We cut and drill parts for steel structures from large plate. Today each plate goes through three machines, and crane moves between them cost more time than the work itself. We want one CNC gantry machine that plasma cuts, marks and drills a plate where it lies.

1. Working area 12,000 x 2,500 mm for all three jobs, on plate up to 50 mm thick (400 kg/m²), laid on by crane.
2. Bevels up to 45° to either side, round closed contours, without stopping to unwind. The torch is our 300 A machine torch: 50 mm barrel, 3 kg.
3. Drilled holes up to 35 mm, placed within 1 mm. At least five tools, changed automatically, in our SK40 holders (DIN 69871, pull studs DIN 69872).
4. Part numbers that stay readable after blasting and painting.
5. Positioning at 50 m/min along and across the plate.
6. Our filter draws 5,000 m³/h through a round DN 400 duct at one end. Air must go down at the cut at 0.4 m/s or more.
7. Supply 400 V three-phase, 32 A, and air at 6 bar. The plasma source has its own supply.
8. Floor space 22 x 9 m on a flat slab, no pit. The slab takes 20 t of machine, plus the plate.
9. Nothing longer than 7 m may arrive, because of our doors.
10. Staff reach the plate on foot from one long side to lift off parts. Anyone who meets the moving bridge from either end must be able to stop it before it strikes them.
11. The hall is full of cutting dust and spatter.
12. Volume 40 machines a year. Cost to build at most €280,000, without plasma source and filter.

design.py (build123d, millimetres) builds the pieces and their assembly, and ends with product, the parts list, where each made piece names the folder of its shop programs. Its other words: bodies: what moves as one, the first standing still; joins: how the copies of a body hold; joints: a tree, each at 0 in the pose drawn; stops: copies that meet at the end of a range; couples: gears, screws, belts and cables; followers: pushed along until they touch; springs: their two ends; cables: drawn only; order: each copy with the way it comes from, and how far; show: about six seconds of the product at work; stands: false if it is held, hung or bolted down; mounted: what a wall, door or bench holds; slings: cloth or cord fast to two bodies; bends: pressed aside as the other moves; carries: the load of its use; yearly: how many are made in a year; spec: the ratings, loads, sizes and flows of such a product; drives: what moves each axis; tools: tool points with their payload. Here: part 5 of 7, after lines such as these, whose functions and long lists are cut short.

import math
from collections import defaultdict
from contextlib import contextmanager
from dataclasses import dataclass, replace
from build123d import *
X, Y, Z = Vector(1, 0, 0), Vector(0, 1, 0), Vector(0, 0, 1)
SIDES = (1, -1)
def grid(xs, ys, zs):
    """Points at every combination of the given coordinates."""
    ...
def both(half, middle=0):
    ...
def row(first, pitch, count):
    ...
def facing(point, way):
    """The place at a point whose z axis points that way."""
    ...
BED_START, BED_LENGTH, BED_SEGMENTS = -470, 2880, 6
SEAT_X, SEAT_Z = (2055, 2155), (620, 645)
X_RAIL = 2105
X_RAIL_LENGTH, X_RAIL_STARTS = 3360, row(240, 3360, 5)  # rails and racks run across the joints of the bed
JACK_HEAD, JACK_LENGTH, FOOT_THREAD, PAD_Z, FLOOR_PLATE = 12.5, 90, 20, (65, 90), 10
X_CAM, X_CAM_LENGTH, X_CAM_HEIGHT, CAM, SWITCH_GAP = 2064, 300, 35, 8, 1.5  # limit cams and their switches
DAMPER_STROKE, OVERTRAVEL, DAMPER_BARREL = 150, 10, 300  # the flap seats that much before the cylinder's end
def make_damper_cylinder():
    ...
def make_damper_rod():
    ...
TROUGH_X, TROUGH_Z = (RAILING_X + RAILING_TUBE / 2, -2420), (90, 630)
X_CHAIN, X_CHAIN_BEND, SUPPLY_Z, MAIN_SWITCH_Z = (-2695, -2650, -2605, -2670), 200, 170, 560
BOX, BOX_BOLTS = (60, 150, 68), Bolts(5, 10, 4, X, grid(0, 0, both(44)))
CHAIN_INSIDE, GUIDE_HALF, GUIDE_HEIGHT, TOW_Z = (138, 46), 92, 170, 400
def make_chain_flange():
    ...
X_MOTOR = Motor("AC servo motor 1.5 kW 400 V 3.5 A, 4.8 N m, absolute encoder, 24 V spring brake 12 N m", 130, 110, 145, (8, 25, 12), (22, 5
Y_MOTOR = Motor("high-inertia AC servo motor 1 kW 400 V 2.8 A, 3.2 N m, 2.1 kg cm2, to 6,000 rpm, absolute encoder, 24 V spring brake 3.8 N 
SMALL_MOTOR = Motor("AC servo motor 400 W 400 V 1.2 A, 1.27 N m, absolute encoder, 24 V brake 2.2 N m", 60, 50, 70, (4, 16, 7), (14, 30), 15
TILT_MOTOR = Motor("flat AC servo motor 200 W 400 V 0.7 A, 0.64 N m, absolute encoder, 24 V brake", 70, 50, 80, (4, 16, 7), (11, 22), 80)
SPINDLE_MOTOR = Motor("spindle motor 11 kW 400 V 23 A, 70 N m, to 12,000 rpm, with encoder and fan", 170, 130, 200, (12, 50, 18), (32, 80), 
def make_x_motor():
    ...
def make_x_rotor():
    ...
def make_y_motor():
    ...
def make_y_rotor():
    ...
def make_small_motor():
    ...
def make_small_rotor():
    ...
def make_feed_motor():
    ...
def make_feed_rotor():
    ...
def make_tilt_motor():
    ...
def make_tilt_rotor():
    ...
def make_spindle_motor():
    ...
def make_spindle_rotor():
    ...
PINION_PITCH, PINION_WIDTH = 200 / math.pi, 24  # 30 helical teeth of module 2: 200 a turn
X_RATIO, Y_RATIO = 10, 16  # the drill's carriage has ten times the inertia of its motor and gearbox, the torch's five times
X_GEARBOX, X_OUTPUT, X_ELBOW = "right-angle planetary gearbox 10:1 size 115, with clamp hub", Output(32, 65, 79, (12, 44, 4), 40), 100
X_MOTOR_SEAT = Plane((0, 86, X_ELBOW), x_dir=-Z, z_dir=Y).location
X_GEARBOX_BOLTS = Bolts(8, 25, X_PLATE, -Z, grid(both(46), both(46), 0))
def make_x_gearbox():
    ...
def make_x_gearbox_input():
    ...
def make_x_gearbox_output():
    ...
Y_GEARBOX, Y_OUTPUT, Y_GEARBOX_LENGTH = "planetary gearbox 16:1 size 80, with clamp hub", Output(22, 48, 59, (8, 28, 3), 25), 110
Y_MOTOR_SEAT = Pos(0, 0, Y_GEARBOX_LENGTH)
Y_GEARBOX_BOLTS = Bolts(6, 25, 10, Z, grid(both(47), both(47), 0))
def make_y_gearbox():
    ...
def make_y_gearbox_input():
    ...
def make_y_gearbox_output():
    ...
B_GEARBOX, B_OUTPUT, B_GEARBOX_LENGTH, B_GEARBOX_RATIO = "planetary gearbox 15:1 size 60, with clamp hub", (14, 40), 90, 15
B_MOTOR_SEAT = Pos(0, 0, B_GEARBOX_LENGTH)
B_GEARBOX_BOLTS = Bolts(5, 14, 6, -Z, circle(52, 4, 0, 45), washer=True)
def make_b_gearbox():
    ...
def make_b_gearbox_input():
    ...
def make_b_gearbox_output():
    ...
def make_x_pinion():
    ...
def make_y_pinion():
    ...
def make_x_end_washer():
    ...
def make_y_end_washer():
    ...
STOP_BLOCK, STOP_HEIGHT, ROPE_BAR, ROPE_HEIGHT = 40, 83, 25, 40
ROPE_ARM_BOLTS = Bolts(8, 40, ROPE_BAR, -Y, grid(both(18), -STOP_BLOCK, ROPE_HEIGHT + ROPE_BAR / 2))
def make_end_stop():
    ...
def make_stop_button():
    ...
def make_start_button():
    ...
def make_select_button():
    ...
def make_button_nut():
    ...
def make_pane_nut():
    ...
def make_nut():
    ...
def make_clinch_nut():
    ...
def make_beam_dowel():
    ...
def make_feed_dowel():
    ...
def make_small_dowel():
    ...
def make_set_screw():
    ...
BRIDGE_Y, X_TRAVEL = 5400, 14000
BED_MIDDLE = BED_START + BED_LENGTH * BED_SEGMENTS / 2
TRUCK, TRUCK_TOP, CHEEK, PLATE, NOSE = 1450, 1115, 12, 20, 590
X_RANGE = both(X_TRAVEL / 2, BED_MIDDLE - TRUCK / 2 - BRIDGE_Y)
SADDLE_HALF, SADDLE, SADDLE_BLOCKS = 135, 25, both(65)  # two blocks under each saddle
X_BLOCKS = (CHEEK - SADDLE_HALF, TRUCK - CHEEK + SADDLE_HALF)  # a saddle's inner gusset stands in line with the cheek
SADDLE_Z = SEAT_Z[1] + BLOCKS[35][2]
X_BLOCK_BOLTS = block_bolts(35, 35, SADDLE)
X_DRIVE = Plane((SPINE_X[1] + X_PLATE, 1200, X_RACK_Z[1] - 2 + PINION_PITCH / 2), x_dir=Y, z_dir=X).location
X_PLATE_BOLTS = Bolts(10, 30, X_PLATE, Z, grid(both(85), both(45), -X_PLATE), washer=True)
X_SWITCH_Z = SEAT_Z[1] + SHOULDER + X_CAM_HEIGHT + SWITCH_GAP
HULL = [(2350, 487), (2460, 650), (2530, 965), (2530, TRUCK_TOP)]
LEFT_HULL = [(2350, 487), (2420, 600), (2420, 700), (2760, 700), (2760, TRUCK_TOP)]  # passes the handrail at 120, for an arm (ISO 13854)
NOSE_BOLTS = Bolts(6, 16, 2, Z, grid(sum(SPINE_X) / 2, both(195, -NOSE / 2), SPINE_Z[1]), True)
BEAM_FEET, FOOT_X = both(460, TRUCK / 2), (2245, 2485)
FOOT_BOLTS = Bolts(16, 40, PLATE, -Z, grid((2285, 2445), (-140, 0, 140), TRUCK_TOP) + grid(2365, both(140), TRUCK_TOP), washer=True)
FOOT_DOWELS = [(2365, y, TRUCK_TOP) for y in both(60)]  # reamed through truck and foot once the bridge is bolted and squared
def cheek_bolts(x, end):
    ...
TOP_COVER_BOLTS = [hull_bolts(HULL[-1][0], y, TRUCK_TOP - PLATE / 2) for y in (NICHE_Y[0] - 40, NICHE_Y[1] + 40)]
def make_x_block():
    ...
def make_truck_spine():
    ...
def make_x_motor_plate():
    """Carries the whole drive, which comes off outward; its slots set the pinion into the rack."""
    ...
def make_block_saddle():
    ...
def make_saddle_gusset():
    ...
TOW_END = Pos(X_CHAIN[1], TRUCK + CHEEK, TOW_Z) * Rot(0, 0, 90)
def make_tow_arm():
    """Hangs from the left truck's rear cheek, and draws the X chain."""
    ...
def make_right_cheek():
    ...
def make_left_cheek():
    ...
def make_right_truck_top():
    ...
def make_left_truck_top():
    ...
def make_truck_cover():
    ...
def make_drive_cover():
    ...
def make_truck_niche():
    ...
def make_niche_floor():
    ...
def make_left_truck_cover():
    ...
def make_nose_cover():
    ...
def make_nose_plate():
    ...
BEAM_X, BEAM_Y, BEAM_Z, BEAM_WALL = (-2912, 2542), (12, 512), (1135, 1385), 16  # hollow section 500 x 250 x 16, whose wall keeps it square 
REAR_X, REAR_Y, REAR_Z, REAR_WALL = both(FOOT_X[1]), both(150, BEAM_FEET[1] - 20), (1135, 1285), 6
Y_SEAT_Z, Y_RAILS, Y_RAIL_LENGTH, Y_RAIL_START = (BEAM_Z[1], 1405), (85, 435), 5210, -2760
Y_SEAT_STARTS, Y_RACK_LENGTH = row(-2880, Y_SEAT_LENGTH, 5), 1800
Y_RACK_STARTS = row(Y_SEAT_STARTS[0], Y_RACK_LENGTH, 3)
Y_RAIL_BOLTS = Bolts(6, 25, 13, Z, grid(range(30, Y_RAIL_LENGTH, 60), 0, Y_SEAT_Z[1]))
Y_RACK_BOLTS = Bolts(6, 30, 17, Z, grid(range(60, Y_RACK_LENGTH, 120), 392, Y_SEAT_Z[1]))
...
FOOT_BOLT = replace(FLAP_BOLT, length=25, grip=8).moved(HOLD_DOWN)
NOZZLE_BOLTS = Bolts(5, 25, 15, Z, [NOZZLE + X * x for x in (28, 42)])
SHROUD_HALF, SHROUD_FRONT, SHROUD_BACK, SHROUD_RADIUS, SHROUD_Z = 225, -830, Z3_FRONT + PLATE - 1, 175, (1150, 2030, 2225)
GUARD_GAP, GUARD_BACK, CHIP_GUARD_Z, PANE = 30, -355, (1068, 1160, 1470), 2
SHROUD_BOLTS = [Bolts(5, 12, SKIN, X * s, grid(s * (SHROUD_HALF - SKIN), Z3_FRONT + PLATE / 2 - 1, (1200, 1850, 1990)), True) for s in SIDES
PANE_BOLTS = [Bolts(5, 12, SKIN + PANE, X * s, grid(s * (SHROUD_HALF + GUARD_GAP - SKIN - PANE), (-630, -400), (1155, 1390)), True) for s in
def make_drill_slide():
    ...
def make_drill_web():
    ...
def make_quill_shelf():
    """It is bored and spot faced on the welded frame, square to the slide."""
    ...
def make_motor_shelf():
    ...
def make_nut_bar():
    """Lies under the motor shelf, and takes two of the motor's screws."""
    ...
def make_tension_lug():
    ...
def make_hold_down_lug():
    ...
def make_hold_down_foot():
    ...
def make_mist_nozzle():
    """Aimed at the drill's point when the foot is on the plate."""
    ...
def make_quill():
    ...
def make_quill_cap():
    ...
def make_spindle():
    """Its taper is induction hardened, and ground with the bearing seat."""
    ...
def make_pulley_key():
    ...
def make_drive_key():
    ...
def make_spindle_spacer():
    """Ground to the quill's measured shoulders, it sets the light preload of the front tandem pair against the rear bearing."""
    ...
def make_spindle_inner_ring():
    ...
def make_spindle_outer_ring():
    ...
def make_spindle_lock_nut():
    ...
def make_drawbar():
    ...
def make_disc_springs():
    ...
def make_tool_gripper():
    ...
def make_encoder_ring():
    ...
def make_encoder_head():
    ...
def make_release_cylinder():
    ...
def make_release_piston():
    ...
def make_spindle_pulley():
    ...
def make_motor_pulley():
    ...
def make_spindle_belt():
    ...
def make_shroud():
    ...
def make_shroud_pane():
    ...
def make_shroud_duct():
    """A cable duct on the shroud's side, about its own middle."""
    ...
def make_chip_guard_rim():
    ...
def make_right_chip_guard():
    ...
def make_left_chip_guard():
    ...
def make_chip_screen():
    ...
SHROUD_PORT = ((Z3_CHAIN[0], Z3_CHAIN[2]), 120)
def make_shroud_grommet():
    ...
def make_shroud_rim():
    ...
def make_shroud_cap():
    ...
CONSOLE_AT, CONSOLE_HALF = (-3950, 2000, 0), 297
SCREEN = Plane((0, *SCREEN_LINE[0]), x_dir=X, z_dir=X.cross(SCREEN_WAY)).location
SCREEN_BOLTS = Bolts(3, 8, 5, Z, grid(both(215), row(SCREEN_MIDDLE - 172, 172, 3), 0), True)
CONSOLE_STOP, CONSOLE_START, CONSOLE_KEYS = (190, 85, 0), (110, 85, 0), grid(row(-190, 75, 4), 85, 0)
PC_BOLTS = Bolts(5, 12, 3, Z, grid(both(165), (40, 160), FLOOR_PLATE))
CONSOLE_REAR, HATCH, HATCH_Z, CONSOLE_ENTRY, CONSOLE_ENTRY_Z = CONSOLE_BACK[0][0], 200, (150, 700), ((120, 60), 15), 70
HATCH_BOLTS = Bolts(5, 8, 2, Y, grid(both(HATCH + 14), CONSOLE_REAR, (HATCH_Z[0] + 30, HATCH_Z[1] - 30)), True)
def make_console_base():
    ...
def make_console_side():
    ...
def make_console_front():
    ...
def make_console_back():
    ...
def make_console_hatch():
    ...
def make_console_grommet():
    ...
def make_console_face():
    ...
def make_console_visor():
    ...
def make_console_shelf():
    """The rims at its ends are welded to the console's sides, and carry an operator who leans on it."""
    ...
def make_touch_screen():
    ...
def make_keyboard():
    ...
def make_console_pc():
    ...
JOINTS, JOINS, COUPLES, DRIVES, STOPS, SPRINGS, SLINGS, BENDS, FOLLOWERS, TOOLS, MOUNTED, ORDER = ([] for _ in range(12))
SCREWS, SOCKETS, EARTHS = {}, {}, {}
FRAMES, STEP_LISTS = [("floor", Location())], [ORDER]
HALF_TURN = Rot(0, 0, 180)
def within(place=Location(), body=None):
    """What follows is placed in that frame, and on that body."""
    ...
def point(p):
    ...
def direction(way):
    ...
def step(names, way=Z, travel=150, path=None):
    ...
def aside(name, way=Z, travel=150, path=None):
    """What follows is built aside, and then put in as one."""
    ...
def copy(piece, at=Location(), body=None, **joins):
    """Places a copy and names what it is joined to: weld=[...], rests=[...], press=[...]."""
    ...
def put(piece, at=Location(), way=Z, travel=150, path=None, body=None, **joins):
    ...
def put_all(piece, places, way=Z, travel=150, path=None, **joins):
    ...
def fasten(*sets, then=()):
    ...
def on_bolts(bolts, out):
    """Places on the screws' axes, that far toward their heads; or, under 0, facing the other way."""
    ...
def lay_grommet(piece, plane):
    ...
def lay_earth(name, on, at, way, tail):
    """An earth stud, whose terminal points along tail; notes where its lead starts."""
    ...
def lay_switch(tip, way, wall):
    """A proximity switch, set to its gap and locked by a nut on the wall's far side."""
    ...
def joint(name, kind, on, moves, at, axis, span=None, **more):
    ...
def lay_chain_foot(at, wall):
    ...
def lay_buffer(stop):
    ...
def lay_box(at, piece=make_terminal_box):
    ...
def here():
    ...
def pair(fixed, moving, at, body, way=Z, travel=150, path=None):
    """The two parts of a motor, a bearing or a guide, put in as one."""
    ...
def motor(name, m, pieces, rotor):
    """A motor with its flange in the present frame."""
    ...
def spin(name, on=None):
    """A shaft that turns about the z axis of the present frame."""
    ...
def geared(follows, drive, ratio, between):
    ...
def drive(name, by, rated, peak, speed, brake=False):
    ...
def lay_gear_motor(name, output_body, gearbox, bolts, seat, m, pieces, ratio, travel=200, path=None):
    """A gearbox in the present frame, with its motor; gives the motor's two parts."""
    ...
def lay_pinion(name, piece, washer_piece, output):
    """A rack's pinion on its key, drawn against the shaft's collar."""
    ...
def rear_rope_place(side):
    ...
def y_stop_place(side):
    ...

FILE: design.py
def lay_truck(side, rack):
    name = "X right" if side > 0 else "X left"
    cheek, top = (make_right_cheek, make_right_truck_top) if side > 0 else (make_left_cheek, make_left_truck_top)
    blocks = [Pos(X_RAIL, y + along, SEAT_Z[1]) for y in X_BLOCKS for along in SADDLE_BLOCKS]
    put_all(make_x_block, blocks, -Y * side, BRIDGE_Y + 2 * TRUCK)
    with aside(f"{name} truck", path=[Z * 3, X * 600]):
        spine = put(make_truck_spine)
        saddles = put_all(make_block_saddle, [Pos(0, y, 0) for y in X_BLOCKS], -X, weld=[spine])
        for y, saddle in zip(X_BLOCKS, saddles):
            put_all(make_saddle_gusset, [Pos(0, at, 0) for at in both(SADDLE_HALF - CHEEK / 2, y)], -X, weld=[spine, saddle])
        cheeks = put_all(cheek, [Location(), Pos(0, TRUCK - CHEEK, 0)], Z, 700, weld=[spine])
        plate = put(top, weld=[spine, *cheeks])
        put(make_rear_rope_arm, truck_frame(side).inverse() * rear_rope_place(side), weld=[cheeks[side > 0]])
        if side > 0:
            put(make_niche_floor, way=X, travel=300, weld=[put(make_truck_niche, way=X, travel=300, weld=[plate])])
        else:
            with within(truck_frame(side).inverse()):
                put(make_tow_arm, way=Y, weld=cheeks[:1])
                lay_box(TOW_END, make_chain_flange)
    fasten(*[X_BLOCK_BOLTS.moved(at) for at in blocks])
    with within(X_DRIVE):
        with aside(f"{name} drive", Z, 750):
            put(make_x_motor_plate)
            gearbox = make_x_gearbox, make_x_gearbox_input, make_x_gearbox_output
            by = lay_gear_motor(name, f"{name} pinion", gearbox, X_GEARBOX_BOLTS, X_MOTOR_SEAT, X_MOTOR, (make_x_motor, make_x_rotor), X_RATIO)
            pinion = lay_pinion(f"{name} pinion", make_x_pinion, make_x_end_washer, X_OUTPUT)
        fasten(X_PLATE_BOLTS)
    if side > 0:
        for y in X_BLOCKS:
            lay_switch((X_CAM, y, X_SWITCH_Z), Z, SADDLE_Z + SADDLE - X_SWITCH_Z)
    geared(f"{name} pinion", "X", -side * 360 / (math.pi * PINION_PITCH), [pinion, rack])
    return {"by": by, "saddles": saddles[::side], "top": plate}


def cover_truck(side):
    if side > 0:
        put(make_truck_cover, path=[X * 20, -Y * TRUCK])
        put(make_drive_cover, path=[X * 20, Y * TRUCK])
        fasten(*TOP_COVER_BOLTS)
    else:
        put(make_left_truck_cover, path=[X * 42, -Y * TRUCK])
    fasten(*[cheek_bolts((HULL if side > 0 else LEFT_HULL)[-1][0], end) for end in (0, 1)])
    for end, shift, y in ((1, 0, -NOSE - 2), (-1, TRUCK + NOSE, TRUCK + NOSE)):
        with aside(f"nose {side} {end}", -Y * end, NOSE + 20):
            put(make_nose_plate, Pos(0, y, 0), -Y * end, weld=[put(make_nose_cover, Pos(0, shift, 0))])
        fasten(NOSE_BOLTS.moved(Pos(0, shift, 0)))


def truck_frame(side):
    return Location() if side > 0 else Pos(0, TRUCK, 0) * HALF_TURN


def lay_button(piece, at, wall, path):
    with within(Pos(at)):
        put(make_button_nut, Pos(0, 0, -wall - 6), path=path)
        put(piece, travel=40)


def lay_panel(side):
    with within(panel_place(sum(PANEL_ARM_Y) / 2 + side * (PANEL_Y - sum(PANEL_ARM_Y) / 2))):
        lay_button(make_stop_button, PANEL_STOP, 3, [-Z * 2, Vector(90, 35, 0), Z * 60])
        put(make_keypad)
        fasten(KEYPAD_BOLTS)


def panel_frame(side):
    return Pos(BEAM_X[1] + 3, 0, 0) if side > 0 else Pos(BEAM_X[0] - 3, sum(PANEL_ARM_Y), 0) * HALF_TURN


def foot_places(y):
    return [Pos(0, y, 0) * Rot(0, 0, 90 - 90 * side) for side in SIDES]

def lay_beams(trucks):
    with aside("beam", Z, 400):
        beam = put(make_beam)
        put_all(make_beam_foot, foot_places(BEAM_FEET[0]), -Z, weld=[beam])
        for seat in (make_front_guide_seat, make_rear_guide_seat):
            put_all(seat, [Pos(x, 0, 0) for x in Y_SEAT_STARTS], weld=[beam])
        put_all(make_y_limit_cam, [Pos(x, 0, 0) for x in Y_CAMS], weld=[beam])
        put_all(make_fascia_pad, [Pos(BEAM_X[0] + k * FASCIA_LENGTH + x, 0, 0) for k in (0, 1) for x in FASCIA_PADS], -Y, weld=[beam])
        hangers = put_all(make_magazine_hanger, [Pos(x, 0, 0) for x in MAGAZINES], -Z, weld=[beam])
        lay_earth("beam", hangers[0], (MAGAZINES[0] + HANGER_HALF, HANGER_Y[1] - 50, BEAM_Z[0] - 40), X, Y)
        for side in SIDES:
            put(make_end_stop, y_stop_place(side), weld=[beam])
        for side in SIDES:
            end = put(make_beam_end, Pos(BEAM_X[1] if side > 0 else BEAM_X[0] - 3, 0, 0), X * side, weld=[beam])
            with within(panel_frame(side)):
                arm = put(make_panel_arm, way=X, weld=[end])
                with within(panel_place(sum(PANEL_ARM_Y) / 2 + side * (PANEL_Y - sum(PANEL_ARM_Y) / 2))):
                    box = put(make_panel_box, weld=[arm])
                    for s, y in ((1, PANEL_SIZE[1] / 2), (-1, -PANEL_SIZE[1] / 2 - 2)):
                        put(make_panel_end, Pos(0, y, 0), Y * s, weld=[box])
                if side > 0:
                    put(make_tower_pole, Pos(TOWER_X, sum(PANEL_ARM_Y) / 2, 0), weld=[arm])
    lay_grommet(make_beam_grommet, Plane(BEAM_PORT, z_dir=Y))
    buffers = {side: lay_buffer(y_stop_place(side)) for side in SIDES}
    with aside("rear beam", Z, 400):
        rear = put(make_rear_beam)
        put_all(make_beam_foot, foot_places(BEAM_FEET[1]), -Z, weld=[rear])
        for side, x in ((1, REAR_X[1]), (-1, REAR_X[0] - 3)):
            put(make_rear_beam_end, Pos(x, 0, 0), X * side, weld=[rear])
    fasten(*[FOOT_BOLTS.moved(at) for y in BEAM_FEET for at in foot_places(y)])
    for side in SIDES:
        with within(truck_frame(side)):
            put_all(make_beam_dowel, [Pos(x, y + foot, z - 18) for x, y, z in FOOT_DOWELS for foot in BEAM_FEET], -Z, 40, press=[trucks[side]["top"]])
    racks = []
    for y in Y_RAILS:
        put(make_y_rail, Pos(Y_RAIL_START, y, 0))
        fasten(Y_RAIL_BOLTS.moved(Pos(Y_RAIL_START, y, 0)))
    for x in Y_RACK_STARTS:
        racks.append(put(make_y_rack, Pos(x, 0, 0)))
        fasten(Y_RACK_BOLTS.moved(Pos(x, 0, 0)))
    put(make_fascia, Pos(BEAM_X[0], 0, 0), -Y)
    put(make_right_fascia, way=-Y)
    fasten(*[PAD_BOLTS.moved(Pos(x + pad, 0, 0)) for x in row(BEAM_X[0], FASCIA_LENGTH, 2) for pad in FASCIA_PADS])
    for at in PARK_MARKS:
        with within(at):
            put(make_park_mark, travel=20)
            fasten(MARK_BOLTS)
    put(make_park_block, way=-Y)
    fasten(PARK_BOLTS)
    put(make_park_buffer, PARK_BUFFER, -X, 20)
    put(make_fascia_gland, facing(FASCIA_GLAND, -Y), -Y, 30)
    for x in TRAY_STARTS:
        put(make_chain_tray, Pos(x, 0, 0), Y, 400)
        fasten(TRAY_BOLTS.moved(Pos(x, 0, 0)))
    put_all(make_tray_grommet, [Pos(p) for p in TRAY_PORTS], travel=10)
    for spot in Y_CHAIN_FEET:
        lay_chain_foot(Pos(spot), 3)
    for side in SIDES:
        with within(panel_frame(side)):
            lay_panel(side)
    with within(panel_frame(1) * Pos(TOWER_X, sum(PANEL_ARM_Y) / 2, TOWER_TOP)):
        put(make_signal_tower)
        put(make_set_screw, facing((TOWER_POLE / 2 + 8, 0, -15), X), X, 12)
    return racks, buffers


def lay_cabinet(name, xs, pieces, devices):
    shell, right_end, plate, frame_piece, gasket, door = pieces
    hinges = [[Pos(at.position.X - side * HINGE, CABINET_Y[1] + HINGE, z) for z in HINGES] for side, at in zip(SIDES, door_places(xs))]
    with aside(name, Z, 700):
        box = put(shell)
        left = put(make_cabinet_end, Pos(xs[0], 0, 0), -X, weld=[box])
        back = put(plate, way=X, travel=xs[1] - xs[0] + 20, weld=[left])
        right = put(right_end, Pos(xs[1], 0, sum(CABINET_Z)) * Rot(0, 180, 0), X, weld=[box, back])
        lay_earth(name, box, (xs[0] + 150, CABINET_Y[1] - 130, CABINET_Z[0] + 2), Z, X)
        frame = put(frame_piece, way=Y, weld=[box, left, right])
        for at, pins in zip(door_places(xs), hinges):
            put_all(make_hinge_pin, pins, Y, weld=[frame])
            put_all(make_clinch_nut, on_bolts(door_bolts(xs).moved(at), -2), -Y, 10, press=[frame])
        put_all(make_entry_grommet, [Plane((x, CABINET_Y[0], CABLE_ENTRY_Z), x_dir=X, z_dir=-Y).location for x in cable_entries(xs)], -Y, 10)
    fasten(cabinet_bolts(xs))
    if right_end is make_cooler_end:
        put(make_cabinet_cooler, way=X)
        fasten(COOLER_BOLTS, then=[-X * 40, Y * 500])
    else:
        with within(CONTROL_SWITCH):
            lay_button(make_control_switch, (0, 0, 0), 2, [-Z * 80, X * 500])
        with within(BOARD_PLACE):
            put_all(make_board_spacer, [Pos(p) for p in BOARD_HOLES], travel=450)
            put(make_arc_board, travel=450)
            fasten(BOARD_BOLTS)
    for piece, d in devices.items():
        put_all(piece, [Pos(x, 0, z) for x, z in d.spots], Y, 450)
        fasten(*[d.bolts.moved(Pos(x, 0, z)) for x, z in d.spots])
    for side, at, pins in zip(SIDES, door_places(xs), hinges):
        put(gasket, at, Y, 40, glue=[frame])
        with aside(f"{name} door {side}", path=[Z * 22, Y * 150]):
            leaf = put(door, at)
            put_all(make_hinge_socket, [pin * Rot(0, 0, 90 - 90 * side) for pin in pins], -X * side, weld=[leaf])
            lay_earth(f"{name} door {side}", leaf, (at.position.X + side * 130, DOOR_Y, CABINET_Z[0] + 120), -Y, X * side)
        fasten(door_bolts(xs).moved(at))


def lay_magazine(k, tools):
    name = f"T{k + 1}"
    with within(Pos(MAGAZINES[k], 0, 0)):
        by = pair(make_magazine_drive, make_magazine_boom, Location(), name, path=[-Z * 20, Y * 1700])
        fasten(MAGAZINE_BOLTS)
        joint(name, "slide", "X", name, (0, 0, sum(BOOM_Z) / 2), Y, (-MAGAZINE_TRAVEL, 0))
        drive(name, by, 250, 700, 500)
        with within(body=name):
            with aside(f"{name} rack", -Y, 500):
                rack = put(make_tool_rack)
                put_all(make_small_dowel, [Pos(p) for p in TOOL_PEGS], travel=20, press=[rack])
                for y in TOOL_POCKETS[:tools]:
                    put(make_drill_tool, Pos(TOOL_X, y, BOOM_Z[1] + 10 + TOOL_FLANGE), rests=[rack])
            fasten(TOOL_RACK_BOLTS)


def lay_dowels(spots, seat):
    for spot in spots:
        put(make_feed_dowel, facing(Vector(spot) + Y * DOWEL_SEAT, -Y), -Y, 20, press=[seat])


def lay_feed(name, lift, pieces):
    """A ball screw, its bearings and its motor, behind a column."""
    f, shaft = lift.feed, f"{name} screw"
    with within(lift.at(lift.housing)):
        nut_at = Pos(0, 0, lift.up * (lift.nut - lift.housing))
        with aside(f"{name} feed", Y, 200):
            screw_, nut = copy(pieces["screw"], body=shaft), copy(pieces["nut"], nut_at, name)
            step([screw_, nut])
            with within(nut_at, name):
                lay_dowels(f.bracket_dowels, put(pieces["bracket"], travel=f.screw[2] + 100))
                fasten(f.nut_bolts)
            put(pieces["cap"], travel=100)
            pair(pieces["outer"], pieces["inner"], Location(), shaft, travel=100)
            put(pieces["lock nut"], Pos(0, 0, f.bearing[2]), travel=100, body=shaft)
            lay_dowels(f.housing_dowels, put(pieces["housing"], travel=100))
            fasten(f.cap_bolts)
            hub = put(pieces["coupling"], travel=150, body=shaft, clamp=[screw_])
            with within(Pos(0, 0, f.housing[1]) * Rot(0, 0, 90 * (lift.up < 0))):
                by = motor(name, f.motor, pieces["motor"], shaft)
                JOINS.append([hub, by[1], "clamp"])
        fasten(f.housing_bolts)
        spin(shaft)
    geared(shaft, name, -lift.up * 360 / f.screw[1], [screw_, nut])
    return by


LIGHT_LIFT = {"rail": make_light_rail, "block": make_light_block, "screw": make_light_screw, "nut": make_light_nut, "bracket": make_light_nut_bracket, "cap": make_light_bearing_cap, "inner": make_light_inner_ring,
              "outer": make_light_outer_ring, "lock nut": make_light_lock_nut, "housing": make_light_screw_housing, "coupling": make_light_coupling, "motor": (make_small_motor, make_small_rotor)}
HEAVY_LIFT = {"rail": make_heavy_rail, "block": make_heavy_block, "screw": make_heavy_screw, "nut": make_heavy_nut, "bracket": make_heavy_nut_bracket, "cap": make_heavy_bearing_cap, "inner": make_heavy_inner_ring,
              "outer": make_heavy_outer_ring, "lock nut": make_heavy_lock_nut, "housing": make_heavy_screw_housing, "coupling": make_heavy_coupling, "motor": (make_feed_motor, make_feed_rotor)}


@contextmanager
def lift_unit(name, lift, pieces, column_piece, half, rating, shelf=None, **more):
    """A column with its guides and feed; the slide follows, and then all is bolted between the side plates."""
    carriage = here()
    with aside(f"{name} lift", -Y, 400):
        with within(Pos(0, lift.front, 0)):
            plate = put(column_piece)
        fixed = [plate] + ([put(shelf, way=-Y, weld=[plate])] if shelf else [])
        with within(Pos(0, lift.front, 0)):
            put_all(pieces["rail"], lift.rail_places, Z, 1100)
            fasten(*[LIFT_RAIL_BOLTS[lift.rail].moved(at) for at in lift.rail_places])
            by = lay_feed(name, lift, pieces)
            with within(body=name):
                put_all(pieces["block"], lift.block_places, Z, 1000)
        with within(body=name):
            yield fixed
            with within(Pos(0, lift.front, 0)):
                fasten(*[LIFT_BLOCK_BOLTS[lift.rail].moved(at) for at in lift.block_places], lift.feed.bracket_bolts.moved(lift.at(lift.nut)))
    fasten(*[column_bolts(lift, half, side) for side in SIDES])
    joint(name, "slide", carriage, name, (0, lift.front + lift.slide[1], lift.nut), Z, lift.span, **more)
    drive(name, by, *rating, brake=True)


def side_places(half, x=0):
    return [Pos(x + half, 0, 0), Pos(x - half - SIDE, 0, 0)]


def lay_carriage(name, x, reach, after, deck_piece, blocks, switches, sides, rack, stop=None):
    """A welded carriage on its blocks, with its drive; gives the deck and the side plates."""
    for at in y_block_places(blocks):
        put(make_y_block, at, path=[X * (Y_RAIL_START + Y_RAIL_LENGTH + 44 - x - at.position.X), Z * 200])
    with aside(f"{name} carriage", Z, 500):
        deck = put(deck_piece)
        plates = [put_all(piece, places, weld=[deck]) for piece, places in sides]
        if stop:
            put(make_carriage_flag, way=-Z, weld=[deck])
            put(make_end_stop, stop, weld=plates[-1][:1])
        lay_earth(name, deck, (-60, DECK_END - 40, DECK_Z[1]), Z, Y)
        for spot in switches:
            lay_switch((spot, Y_CAM, Y_CAM_TOP + SWITCH_GAP), Z, DECK_Z[1] - Y_CAM_TOP - SWITCH_GAP)
        with within(Y_DRIVE):
            gearbox = make_y_gearbox, make_y_gearbox_input, make_y_gearbox_output
            by = lay_gear_motor(name, f"{name} pinion", gearbox, Y_GEARBOX_BOLTS, Y_MOTOR_SEAT, Y_MOTOR, (make_y_motor, make_y_rotor), Y_RATIO, 800)
            pinion = lay_pinion(f"{name} pinion", make_y_pinion, make_y_end_washer, Y_OUTPUT)
    fasten(*[Y_BLOCK_BOLTS.moved(at) for at in y_block_places(blocks)])
    joint(name, "slide", "X", name, (0, sum(Y_RAILS) / 2, DECK_Z[0]), X, (reach[0] - x, reach[1] - x), after=after)
    geared(f"{name} pinion", name, 360 / (math.pi * PINION_PITCH), [pinion, rack])
    drive(name, by, 1400, 4000, 930, True)
    return deck, plates


def lay_rotator(base):
    """The endless B axis, on the head's base plate."""
    turn = Rot(0, 0, SWIVEL_POSE)
    legs = put_all(make_stand_leg, [Pos(x, 0, 0) for x in both(STAND_HALF - STAND_LEG / 2)], travel=400, weld=[base])
    put(make_motor_stand, weld=legs)
    with aside("swivel", Z, 500):
        barrel = put(make_swivel_barrel, turn, body="B")
        rings = [pair(make_swivel_outer_ring, make_swivel_inner_ring, Pos(0, 0, B_SEATS[0]), "B", travel=320)]
        put(make_swivel_spacer, travel=320, body="B")
        housing = put(make_swivel_housing, travel=320)
        rings.append(pair(make_swivel_outer_ring, make_swivel_inner_ring, Pos(0, 0, B_SEATS[1]), "B", travel=320))
        put(make_swivel_lock_nut, Pos(0, 0, BARREL_THREAD[0]), travel=200, body="B")
    JOINS.extend([[rings[0][1], barrel, "press"], *([outer, housing, "press"] for outer, _ in rings)])
    fasten(B_HOUSING_BOLTS)
    with within(B_DRIVE):
        gearbox = make_b_gearbox, make_b_gearbox_input, make_b_gearbox_output
        by = lay_gear_motor("B", "B pinion", gearbox, B_GEARBOX_BOLTS, B_MOTOR_SEAT, SMALL_MOTOR, (make_small_motor, make_small_rotor), B_GEARBOX_RATIO, path=[Z * 5, Y * 100, -Z * 500])
        spin("B pinion")
    pair(make_slip_ring_stator, make_slip_ring_rotor, Location(), "B", travel=300)
    fasten(SLIP_RING_BOLT)
    put(make_set_screw, facing(SLIP_SET_SCREW, -Y), -Y, 12, body="B")
    with within(Pos(0, B_CENTRES, GEAR_Z[0]) * HALF_TURN, "B pinion"):
        pinion = put(make_swivel_pinion, travel=300)
        put(make_set_screw, facing((0, -PINION_HUB[0] / 2, -PINION_HUB[1] / 2), -Y), -Y, 12)
    with within(turn, "B"):
        gear = put(make_swivel_gear, travel=300)
        fasten(GEAR_BOLTS)
    joint("B", "hinge", "Z1", "B", (0, 0, B_SEATS[0]), Z)
    COUPLES.append({"follows": "B pinion", "drive": "B", "ratio": GEAR_TEETH / PINION_TEETH, "between": [pinion, gear]})
    drive("B", by, 65, 190, 130, True)


def lay_torch():
    """The holder in which the torch gives way against a spring, and turns freely so that its lead stays untwisted."""
    with aside("torch holder", -X, 300):
        lid = put(make_holder_lid)
        with within(body="float"), aside("torch sleeve", Z, 400):
            sleeve = put(make_torch_sleeve)
            rings = [pair(make_torch_outer_ring, make_torch_inner_ring, Pos(0, 0, SLEEVE_Z[0]), "torch", -Z, 20)]
            put(make_torch_spacer, travel=80, body="torch")
            rings.append(pair(make_torch_outer_ring, make_torch_inner_ring, Pos(0, 0, SLEEVE_Z[1] - TORCH_BEARING[2]), "torch", Z, 20))
            torch = put(make_torch, travel=350, body="torch")
            put(make_torch_collar, Pos(0, 0, SLEEVE_Z[0]), -Z, 220, body="torch", clamp=[torch])
            JOINS.extend([outer, sleeve, "press"] for outer, _ in rings)
        spring = put(make_float_spring, Pos(0, 0, RIM_Z[1]), travel=250)
        holder = put(make_torch_holder, travel=250)
        put(make_spatter_plate, way=-X)
        fasten(LID_BOLTS, SPATTER_BOLTS)
        BENDS.append([put(make_torch_boot, press=[holder]), torch])
    fasten(HOLDER_BOLTS)
    for tip, side in zip(CRASH_SWITCHES, (-1, 1)):
        lay_switch(tip, Y * side, HOLDER - abs(tip[1]))
        corners = [Vector(tip) + Y * side * 48, (0, side * 130, tip[2]), (110, side * 130, 226), (130, 0, 228)]
        SOCKETS["crash", side] = [("A", Vector(point(p))) for p in corners]
    # It tips alike to every side; the joint names one of them
    rise = math.ceil(SLEEVE_SEAT / 2 * math.sin(math.radians(TIP)))
    joint("float", "turn-slide", "A", "float", (0, 0, LEDGE), Z, about=direction(Y), range={"slide": [0, FLOAT], "turn": [-TIP, TIP]}, after={"float.slide": rise})
    joint("torch", "hinge", "float", "torch", (0, 0, SLEEVE_Z[0]), Z)
    STOPS.extend({"joint": "float.slide", "at": at, "between": [sleeve, other]} for at, other in ((0, lid), (FLOAT, holder)))
    SPRINGS.append({"copy": spring, "from": ["float", point((0, 0, RIM_Z[1]))], "to": ["A", point((0, 0, SPRING_POCKET[1]))]})
    SOCKETS["torch"] = [("torch", Vector(point((0, 0, TORCH_TOP + out)))) for out in (0, 90)]
    TOOLS.append({"on": torch, "at": point((0, 0, STAND_OFF)), "payload_kg": 3})


def lay_arm():
    """The arm with the inclined A axle, which points at the cutting point."""
    with aside("arm", -Z, 300):
        plate = put(make_swivel_disc)
        sides = put_all(make_arm_side, [Pos(0, s * (ARM_HALF - ARM_SIDE / 2), 0) for s in SIDES], -Z, weld=[plate])
        put(make_arm_front, way=-X, weld=sides)
        lay_grommet(make_arm_grommet, ARM_PORT)
        with within(AXLE):
            seat = put(make_axle_plate, way=-Z, weld=sides)
            put_all(make_feed_dowel, [facing(p, -Z) for p in TILT_STOPS], -Z, 30, press=[seat])
            with aside("A gear motor", path=[Z * 40, X * 250]):
                parts = [copy(make_circular_spline), copy(make_wave_generator, TILT_MOTOR_SEAT, "A rotor"), copy(make_flexspline, Rot(0, 0, AXLE_POSE), "A")]
                step(parts)
                with within(TILT_MOTOR_SEAT):
                    by = motor("A", TILT_MOTOR, (make_tilt_motor, make_tilt_rotor), "A rotor")
                    JOINS.append([parts[1], by[1], "clamp"])
                    spin("A rotor")
            fasten(WAVE_BOLTS)
            joint("A", "hinge", "B", "A", (0, 0, OUTPUT_FACE), Z, both(AXLE_RANGE, -AXLE_POSE))
        geared("A rotor", "A", -TILT_RATIO, parts[1:])
        drive("A", by, 40, 82, 260, True)  # the torch tilts half as fast as the axle turns
        put(make_arm_cover, way=X)
        fasten(arm_bolts(both(ARM_HALF - ARM_SIDE / 2)))
    fasten(DISC_BOLTS.moved(Pos(0, 0, -PIVOT_Z)))
    with within(AXLE * Rot(0, 0, AXLE_POSE) * AXLE.inverse(), "A"):
        with aside("holder bracket", -X):
            bracket = put(make_holder_bracket)
            with within(TILT_PIN):
                put(make_feed_dowel, Pos(0, 0, OUTPUT_FACE - AXLE_PLATE[0] + TILT_PIN_GAP), -Z, 30, press=[bracket])
        fasten(OUTPUT_BOLTS.moved(AXLE))
        lay_torch()


def lay_plasma_station(rack):
    deck, [plates] = lay_carriage("Y1", PLASMA_X, PLASMA_REACH, {"Y2": DRILL_PARK - DRILL_X}, make_plasma_deck, PLASMA_BLOCKS, PLASMA_SWITCHES, [(make_plasma_side, side_places(PLASMA_HALF))], rack)
    lay_grommet(make_side_grommet, Plane((PLASMA_HALF + SIDE, *CONDUIT_PORT), z_dir=X))
    lay_box(Pos(-PLASMA_HALF, PLASMA_CHAIN[1], CHAIN_Z))
    lay_box(Pos(PLASMA_HALF + SIDE, PLASMA_CHAIN[1], CHAIN_Z), make_chain_flange)
    with lift_unit("Z1", Z1, LIGHT_LIFT, make_plasma_column, PLASMA_HALF, (1790, 5300, 100)):
        put(make_plasma_slide, Pos(0, Z1.front, 0), -Y)
    with aside("plasma roof", Z, 200):
        put(make_gas_stand, weld=[put(make_plasma_roof)])
        lay_grommet(make_plasma_grommet, PLASMA_PORT[0])
        put(make_gas_console)
        fasten(GAS_BOLTS)
    fasten(roof_bolts(PLASMA_ROOF, 0, both(PLASMA_HALF + SIDE / 2)))
    with within(body="Z1"):
        put(make_glare_shield, way=-Y)
        fasten(*SHIELD_BOLTS)
        with aside("rotator", -Y, 300):
            back = put(make_bracket_back)
            base = put(make_rotator_base, way=-Y, weld=[back])
            put_all(make_bracket_gusset, [Pos(s * (PLASMA_HALF - 14), 0, 0) for s in SIDES], -Z, 300, weld=[back, base])
            with within(Pos(0, TORCH_Y, 0)):
                lay_rotator(base)
                with within(Pos(0, 0, PIVOT_Z) * Rot(0, 0, SWIVEL_POSE), "B"):
                    lay_arm()
        fasten(BRACKET_BOLTS)
        with aside("hood", Z, 700):
            rim = put(make_hood_rim, weld=[put(make_hood_band)])
            put(make_hood_cap, glue=[rim])
            for piece, (spot, _) in zip((make_lead_grommet, make_conduit_grommet), HOOD_PORTS):
                lay_grommet(piece, Plane((*spot, HOOD_Z[2])))
        fasten(*[hood_bolts(s) for s in SIDES])
        put(make_lead_boom, way=-Y)
        fasten(BOOM_BOLTS)
    return deck, plates[1]


def lay_marker():
    lay_box(Pos(-MARKER_HALF, DRILL_CHAIN[1], CHAIN_Z))
    lay_box(Pos(MARKER_HALF + SIDE, DRILL_CHAIN[1], CHAIN_Z), make_chain_flange)
    fasten(EYE_PLUGS.moved(Pos(MARKER_HALF, 0, 0)))
    with lift_unit("Z2", Z2, LIGHT_LIFT, make_marker_column, MARKER_HALF, (1790, 5300, 165), make_bellows_shelf, after={"Y2": 750}) as (plate, shelf):
        with aside("marker slide", -Y):
            slide = put(make_marker_slide, Pos(0, Z2.front, 0))
            put(make_marker_base, way=-Z, weld=[put(make_marker_arm, way=-Y, weld=[slide])])
        bellows = copy(make_bellows, body="Y2", glue=[shelf])  # both ends are held by self-adhesive hook-and-loop tape
        STEP_LISTS[-1].insert(-2, {"put": [bellows], "from": direction(-Y), "travel": 100})
        put(make_marker_cuff, way=-Y, body="Y2", weld=[plate])
    JOINS.append([bellows, slide, "glue"])
    SLINGS.append([bellows, "Y2", "Z2"])
    put(make_marker_roof)
    lay_grommet(make_marker_grommet, MARKER_PORT[0])
    fasten(roof_bolts(MARKER_ROOF, 2, both(MARKER_HALF + SIDE / 2)))
    for y in AIR_UNITS:
        put(make_air_unit, Pos(MARKER_HALF, y, 0), X)
        fasten(AIR_UNIT_BOLTS.moved(Pos(MARKER_HALF, y, 0)))
    with within(body="Z2"):
        head = put(make_marking_head)
        fasten(MARKER_BOLTS)
        with aside("marker case", -Y, 300):
            put_all(make_marker_cheek, [Pos(s * (MARKER_CASE - 1), 0, 0) for s in SIDES], Y, 300, weld=[put(make_marker_front)])
            lay_grommet(make_marker_case_grommet, Plane((0, Z2_CHAIN[1], MARKER_Z[2] + 2)))
        fasten(*CASE_BOLTS)
    TOOLS.append({"on": head, "at": point((0, MARKER_Y, MARKER_Z[1] - MARKER_PIN)), "payload_kg": 1})

def lay_spindle():
    big = put(make_spindle_pulley, way=-Y, travel=400, body="S3")
    with aside("spindle cartridge", -Z, 500):
        shaft = put(make_spindle, body="S3", clamp=[big])
        rings = [pair(make_spindle_outer_ring, make_spindle_inner_ring, Pos(0, 0, z), "S3", travel=450) for z in SPINDLE_SEATS[:2]]
        put(make_spindle_spacer, travel=450, body="S3")
        put(make_quill, travel=450)
        put(make_quill_cap, way=-Z)
        fasten(QUILL_CAP_BOLTS)
        rings.append(pair(make_spindle_outer_ring, make_spindle_inner_ring, Pos(0, 0, SPINDLE_SEATS[2]), "S3"))
        put(make_spindle_lock_nut, Pos(0, 0, QUILL_Z[1]), body="S3")
        put(make_encoder_ring, body="S3", clamp=[shaft])  # turns the drive keys to the slots of the tools in the rack
        put(make_encoder_head, way=X)
        fasten(ENCODER_BOLTS)
        with within(body="S3"):
            put(make_pulley_key, way=X, travel=20)
            put_all(make_drive_key, [Location(), HALF_TURN], -Z, 20)
            fasten(DRIVE_KEY_BOLTS)
    JOINS.extend([inner, shaft, "press"] for _, inner in rings[:2])
    fasten(QUILL_BOLTS)
    stack = put(make_disc_springs, Pos(0, 0, SPRING_BORE[1]), travel=300, body="S3")
    with within(body="drawbar"):
        bar = put(make_drawbar, travel=500)
        gripper = put(make_tool_gripper, way=-Z)
        tool = put(make_drill_tool, Pos(0, 0, GAUGE_Z), -Z, 100, clamp=[gripper])
    joint("drawbar", "slide", "S3", "drawbar", (0, 0, SPINDLE_TOP), Z, (-RELEASE, 0))
    STOPS.extend({"joint": "drawbar", "at": at, "between": [piece, shaft]} for at, piece in ((0, tool), (-RELEASE, bar)))
    SPRINGS.append({"copy": stack, "from": ["S3", point((0, 0, SPRING_BORE[1]))], "to": ["drawbar", point((0, 0, SPRING_BORE[1] + DISC_STACK[1]))]})
    joint("S3", "hinge", "Z3", "S3", (0, 0, QUILL_Z[0]), Z)
    TOOLS.append({"on": tool, "at": point((0, 0, GAUGE_Z - 143)), "payload_kg": 8})
    return big, bar


def lay_drill_head():
    with within(Pos(0, SPINDLE_Y, 0)):
        big, bar = lay_spindle()
    with aside("spindle motor", Z, 600):
        by = pair(make_spindle_motor, make_spindle_rotor, SPINDLE_MOTOR_SEAT, "S3 rotor")
        small = put(make_motor_pulley, Pos(0, SPINDLE_MOTOR_Y, 0), -Z, body="S3 rotor", clamp=[by[1]])
    put_all(make_nut_bar, [Pos(x, SPINDLE_MOTOR_Y, MOTOR_SHELF[0]) for x in both(SPINDLE_MOTOR.circle / math.sqrt(8))], -Y, 500)
    fasten(SPINDLE_MOTOR.bolts.moved(SPINDLE_MOTOR_SEAT))
    belt = copy(make_spindle_belt)
    STEP_LISTS[-1].append({"put": [belt], "in_place": "threaded"})
    put(make_nut, facing((0, TENSION_LUG_Y[0], TENSION_SCREW.points[0][2]), -Y), -Y, 20)
    fasten(TENSION_SCREW)
    with within(Pos(0, SPINDLE_Y, 0)):
        release = pair(make_release_cylinder, make_release_piston, Location(), "release")
        fasten(RELEASE_BOLTS)
        joint("release", "slide", "Z3", "release", (0, 0, MOTOR_SHELF[1]), Z, (-RELEASE - RELEASE_GAP, 0))
    drive("release", release, 13000, 14000, 30)
    FOLLOWERS.append({"joint": "drawbar", "between": [bar, release[1]], "toward": 1})
    with within(SPINDLE_MOTOR_SEAT):
        spin("S3 rotor")
    COUPLES.append({"follows": "S3 rotor", "drive": "S3", "between": [small, big], "belt": belt})
    drive("S3", by, 175, 260, 4000 * 6)
    raised = Pos(0, 0, DAMPER_STROKE)
    cylinder = [copy(make_damper_cylinder, HOLD_DOWN), copy(make_damper_rod, raised * HOLD_DOWN, "hold-down")]
    step(cylinder, -Y, 200)
    fasten(HOLD_DOWN_BOLTS)
    with within(raised, "hold-down"):
        put(make_hold_down_foot, way=-Z, travel=100)
        fasten(FOOT_BOLT)
        put(make_mist_nozzle, way=Y, travel=40)
        fasten(NOZZLE_BOLTS)
    joint("hold-down", "slide", "Z3", "hold-down", (HOLD_DOWN_X, HOLD_DOWN_Y, LUG_Z[0]), Z, (-DAMPER_STROKE - OVERTRAVEL, 0))
    drive("hold-down", cylinder, 980, 1170, 200)
    with aside("shroud", Z, 1300):
        shroud = put(make_shroud)
        rim = put(make_shroud_rim, weld=[shroud])
        ledge = put(make_chip_guard_rim, way=-Y, travel=600, weld=[shroud])
        put(make_left_chip_guard, way=-X, travel=300, weld=[ledge, put(make_right_chip_guard, way=X, travel=300, weld=[ledge])])
        put(make_shroud_duct, Pos(SHROUD_HALF, -290, 1510), X, weld=[shroud])
        for s in SIDES:
            put(make_shroud_pane, Pos(s * (SHROUD_HALF - SKIN - PANE / 2), 0, 0), path=[-X * s * 30, -Z * 900], glue=[shroud])
        put(make_chip_screen, way=-Z, travel=500)
        fasten(*PANE_BOLTS)
        for bolts in PANE_BOLTS:
            put_all(make_pane_nut, [facing(p, -bolts.way) for p in bolts.points], -bolts.way, 10)
        put(make_shroud_cap, glue=[rim])
        lay_grommet(make_shroud_grommet, Plane((*SHROUD_PORT[0], SHROUD_Z[2])))
    fasten(*SHROUD_BOLTS)


def lay_drill_station(rack):
    sides = [(make_drill_side, side_places(DRILL_HALF)), (make_marker_side, side_places(MARKER_HALF, MARKER))]
    stop = Pos(MARKER + MARKER_HALF + SIDE + STOP_BLOCK, 380, DECK_Z[0]) * Rot(0, 0, -90)
    deck, _ = lay_carriage("Y2", DRILL_X, DRILL_REACH, {"Y1": PLASMA_PARK - PLASMA_X}, make_drill_deck, DRILL_BLOCKS, DRILL_SWITCHES, sides, rack, stop)
    buffer = lay_buffer(stop)
    with within(Pos(LUBRICATOR)):
        put(make_lubricator, travel=700)
        fasten(LUBRICATOR_BOLTS)
    with lift_unit("Z3", Z3, HEAVY_LIFT, make_drill_column, DRILL_HALF, (7200, 20000, 160)):
        with aside("drill frame", -Y):
            slide = put(make_drill_slide, Pos(0, Z3.front, 0))
            webs = put_all(make_drill_web, side_places(WEB_X), -Y, weld=[slide])
            shelves = [put(shelf, way=-Y, travel=600, weld=[slide, *webs]) for shelf in (make_quill_shelf, make_motor_shelf)]
            put(make_tension_lug, weld=shelves[1:])
            put(make_hold_down_lug, way=X, weld=webs[:1])
    put(make_drill_roof)
    lay_grommet(make_drill_grommet, DRILL_PORT[0])
    fasten(roof_bolts(DRILL_ROOF, 0, both(DRILL_HALF + SIDE / 2)))
    with within(body="Z3"):
        lay_drill_head()
    with within(Pos(MARKER, 0, 0)):
        lay_marker()
    return deck, buffer


def lay_ropes(side):
    front = Pos(ROPE_X[side > 0], ROPE_Y, ROPE_Z)
    put(make_front_rope_arm, front)
    fasten(ROPE_ARM_BOLTS.moved(y_stop_place(side)))
    for arm in (front, rear_rope_place(side)):
        with within(arm * Pos(0, ROPE_SWITCH_AT, 0)):
            put(make_rope_switch)
            fasten(ROPE_SWITCH_BOLTS)


def lay_trucks(x_racks, x_buffers):
    trucks = {}
    for side in SIDES:
        with within(truck_frame(side)):
            length = int((point(X_DRIVE.position)[1] - BED_START - X_RAIL_STARTS[0]) // X_RAIL_LENGTH)
            trucks[side] = lay_truck(side, x_racks[side][::side][length])
    joint("X", "slide", "floor", "X", (X_RAIL, TRUCK / 2, SEAT_Z[1]), Y, X_RANGE)
    drive("X", trucks[1]["by"], 2 * 1350, 2 * 4000, 930, True)  # the left motor works with the right one as a gantry pair; one is named here
    STOPS.extend({"joint": "X", "at": at, "between": [trucks[1]["saddles"][end < 0], x_buffers[1, end]]} for at, end in zip(X_RANGE, SIDES))
    return trucks


def lay_bridge(trucks):
    racks, buffers = lay_beams(trucks)
    for k, tools in enumerate((3, 0)):
        lay_magazine(k, tools)
    with within(Pos(DRILL_X, 0, 0), "Y2"):
        drill = lay_drill_station(racks[0])
    with within(Pos(PLASMA_X, 0, 0), "Y1"):
        plasma = lay_plasma_station(racks[1])
    for name, x, between in (("Y1", PLASMA_PARK - PLASMA_X, [plasma[0], buffers[1]]), ("Y1", PLASMA_REACH[0] - PLASMA_X, [plasma[1], drill[1]]),
                             ("Y2", DRILL_PARK - DRILL_X, [drill[0], buffers[-1]]), ("Y2", DRILL_REACH[1] - DRILL_X, [drill[1], plasma[1]])):
        STOPS.append({"joint": name, "at": x, "between": between})
    lay_cabinet("drive cabinet", DRIVE_CABINET, (make_drive_cabinet, make_cooler_end, make_drive_back_plate, make_drive_cabinet_frame, make_drive_door_gasket, make_drive_cabinet_door), DRIVE_DEVICES)
    lay_cabinet("control cabinet", CONTROL_CABINET, (make_control_cabinet, make_switch_end, make_control_back_plate, make_control_cabinet_frame, make_control_door_gasket, make_control_cabinet_door), CONTROL_DEVICES)
    for side in SIDES:
        lay_ropes(side)
        with within(truck_frame(side)):
            cover_truck(side)


def lay_console():
    with aside("console", Z, 300):
        base = put(make_console_base)
        sides = put_all(make_console_side, [Pos(s * (CONSOLE_HALF + 1.5), 0, 0) for s in SIDES], weld=[base])
        lay_earth("console", base, (240, 100, FLOOR_PLATE), Z, Y)
        put(make_console_front, way=-Y, travel=300, weld=sides)
        back = put(make_console_back, way=Y, travel=300, weld=sides)
        put_all(make_clinch_nut, on_bolts(HATCH_BOLTS, -2), -Y, 10, press=[back])
        lay_grommet(make_console_grommet, Plane((0, CONSOLE_REAR, CONSOLE_ENTRY_Z), x_dir=X, z_dir=Y))
        put(make_console_visor, way=-Y, travel=300, weld=sides)
        with within(SCREEN):
            put(make_console_face, travel=300, weld=sides)
        put(make_console_shelf, Pos(0, 30, 915), -Y, weld=sides)  # for the mouse
        with within(Pos(0, 18, 1000)):
            put(make_keyboard, rests=[put(make_console_shelf, way=-Y, weld=sides)])
        with within(SCREEN):
            for piece, at in ((make_stop_button, CONSOLE_STOP), (make_start_button, CONSOLE_START), *((make_select_button, key) for key in CONSOLE_KEYS)):
                lay_button(piece, at, 3, [-Z * 40, Vector(-at[0] / 3, 200, 0), Z * 150])
            put(make_touch_screen)
            fasten(SCREEN_BOLTS)
        put(make_console_pc, path=[Z * 200, Y * 400])
        fasten(PC_BOLTS, then=[Z * 200, Y * 400])
        put(make_console_hatch, way=Y)
        fasten(HATCH_BOLTS)
    MOUNTED.append(base)


# ================================================================ CABLES
# Bought energy chains carry the leads and hoses: X, 138 x 46 inside, R 200, 8.5 m, gliding; plasma and drill, 138 x 46, R 135, 2.9 m and 3.5 m;
# Z3, 90 x 42, R 270, 1.9 m; Z2, 42 x 42, R 195, 1.7 m. Their links are drawn as the round looms that they carry

CABLES = []
LOOM, MOTOR_LEAD, SIGNAL_LEAD, AIR, EARTH = "black rubber", "#e06a10 plastic", "#6a6e72 plastic", "#2a70d0 plastic", "#7cb020 plastic"
UNDER_TRAY, CABINET_RUN = 1345, 1230  # z of the run along the bridge; y of the run inside the doors


def on(body, *points):
    return [(body, Vector(point(p))) for p in points]


def cable(d, finish, *runs, radius=0, hangs_from=None):
    """Straight runs from corner to corner, with bends of three diameters at least; before them it may hang free from a socket."""
    corners = [corner for run in runs for corner in run]
    ways = [(b - a).normalized() for (_, a), (_, b) in zip(corners, corners[1:])]
    room = [(b - a).length for (_, a), (_, b) in zip(corners, corners[1:])]
    halves = [0, *(math.tan(math.radians(a.get_angle(b) / 2)) for a, b in zip(ways, ways[1:])), 0]
    through = [(*corners[0], ways[0])]
    for k, (body, corner) in enumerate(corners[1:-1], 1):
        bend = min(max(radius, 3.5 * d), *(room[j] / (halves[j] + halves[j + 1] + 1e-9) for j in (k - 1, k)))
        for way, side in ((ways[k - 1], -1), (ways[k], 1)):
            spot = corner + way * (side * bend * halves[k])
            if (spot - through[-1][1]).length > 1 and (spot - corners[-1][1]).length > 1:
                through.append((body, spot, way))
    through.append((*corners[-1], ways[-1]))
    if hangs_from:
        (body, socket), (_, ahead) = hangs_from
        through.insert(0, (body, socket, (ahead - socket).normalized()))
    CABLES.append({"d": d, "finish": finish, "through": [[body, [round(v, 2) for v in p], [round(v, 4) for v in way]] for body, p, way in through]})


def terminal(d, k=0, across=0):
    """From a unit's terminals to the run inside the cabinet's door."""
    x, z = d.spots[k]
    return on("X", *grid(x + across, (BACK_PLATE_Y[1] + d.depth + 14, CABINET_RUN), z + 16 - d.height / 2))


def leaving(d, k, entry, lane, across=0):
    """From a unit out through a cable entry, to a lane under the tray."""
    x = d.spots[k][0] + across
    down = [(x, CABINET_RUN, UNDER_TRAY)] * (abs(x - entry) > 90)
    return terminal(d, k, across) + on("X", *down, (entry, CABINET_RUN, UNDER_TRAY), (entry, lane, UNDER_TRAY))


def y_chain(carriage, lane, anchor, bend, port):
    """Up through the tray, round the bend and back into a carriage."""
    low = TRAY_Z + CHAIN_CABLE / 2
    return on("X", (anchor - 230, lane, UNDER_TRAY), (anchor - 50, lane, low), (bend, lane, low), (bend, lane, CHAIN_Z)) + on(carriage, (port, lane, CHAIN_Z))


def x_chain(x, lane):
    """From the supply box along the trough, round the bend, back on top of itself to the tow arm, and up through the left truck."""
    low, bend = TROUGH_Z[0] + 4 + CHAIN_CABLE / 2, (BED_MIDDLE + BRIDGE_Y + TRUCK + X_TRAVEL / 2) / 2 + X_CHAIN_BEND - BRIDGE_Y
    start, high, gliding = BED_START + BOX[0] - BRIDGE_Y, low + 2 * X_CHAIN_BEND, low + CHAIN_CABLE + 8
    trough = on("floor", (x, start, SUPPLY_Z), (x, start + 150, SUPPLY_Z), (x, start + 500, low), (x, bend, low), (x, bend, high), (x, bend - 400, high), (x, bend - 1600, gliding))
    return trough + on("X", (x, TRUCK + 1200, gliding), (x, TRUCK + 250, TOW_Z), (x, max(lane, 600), TOW_Z), (x, lane, UNDER_TRAY))
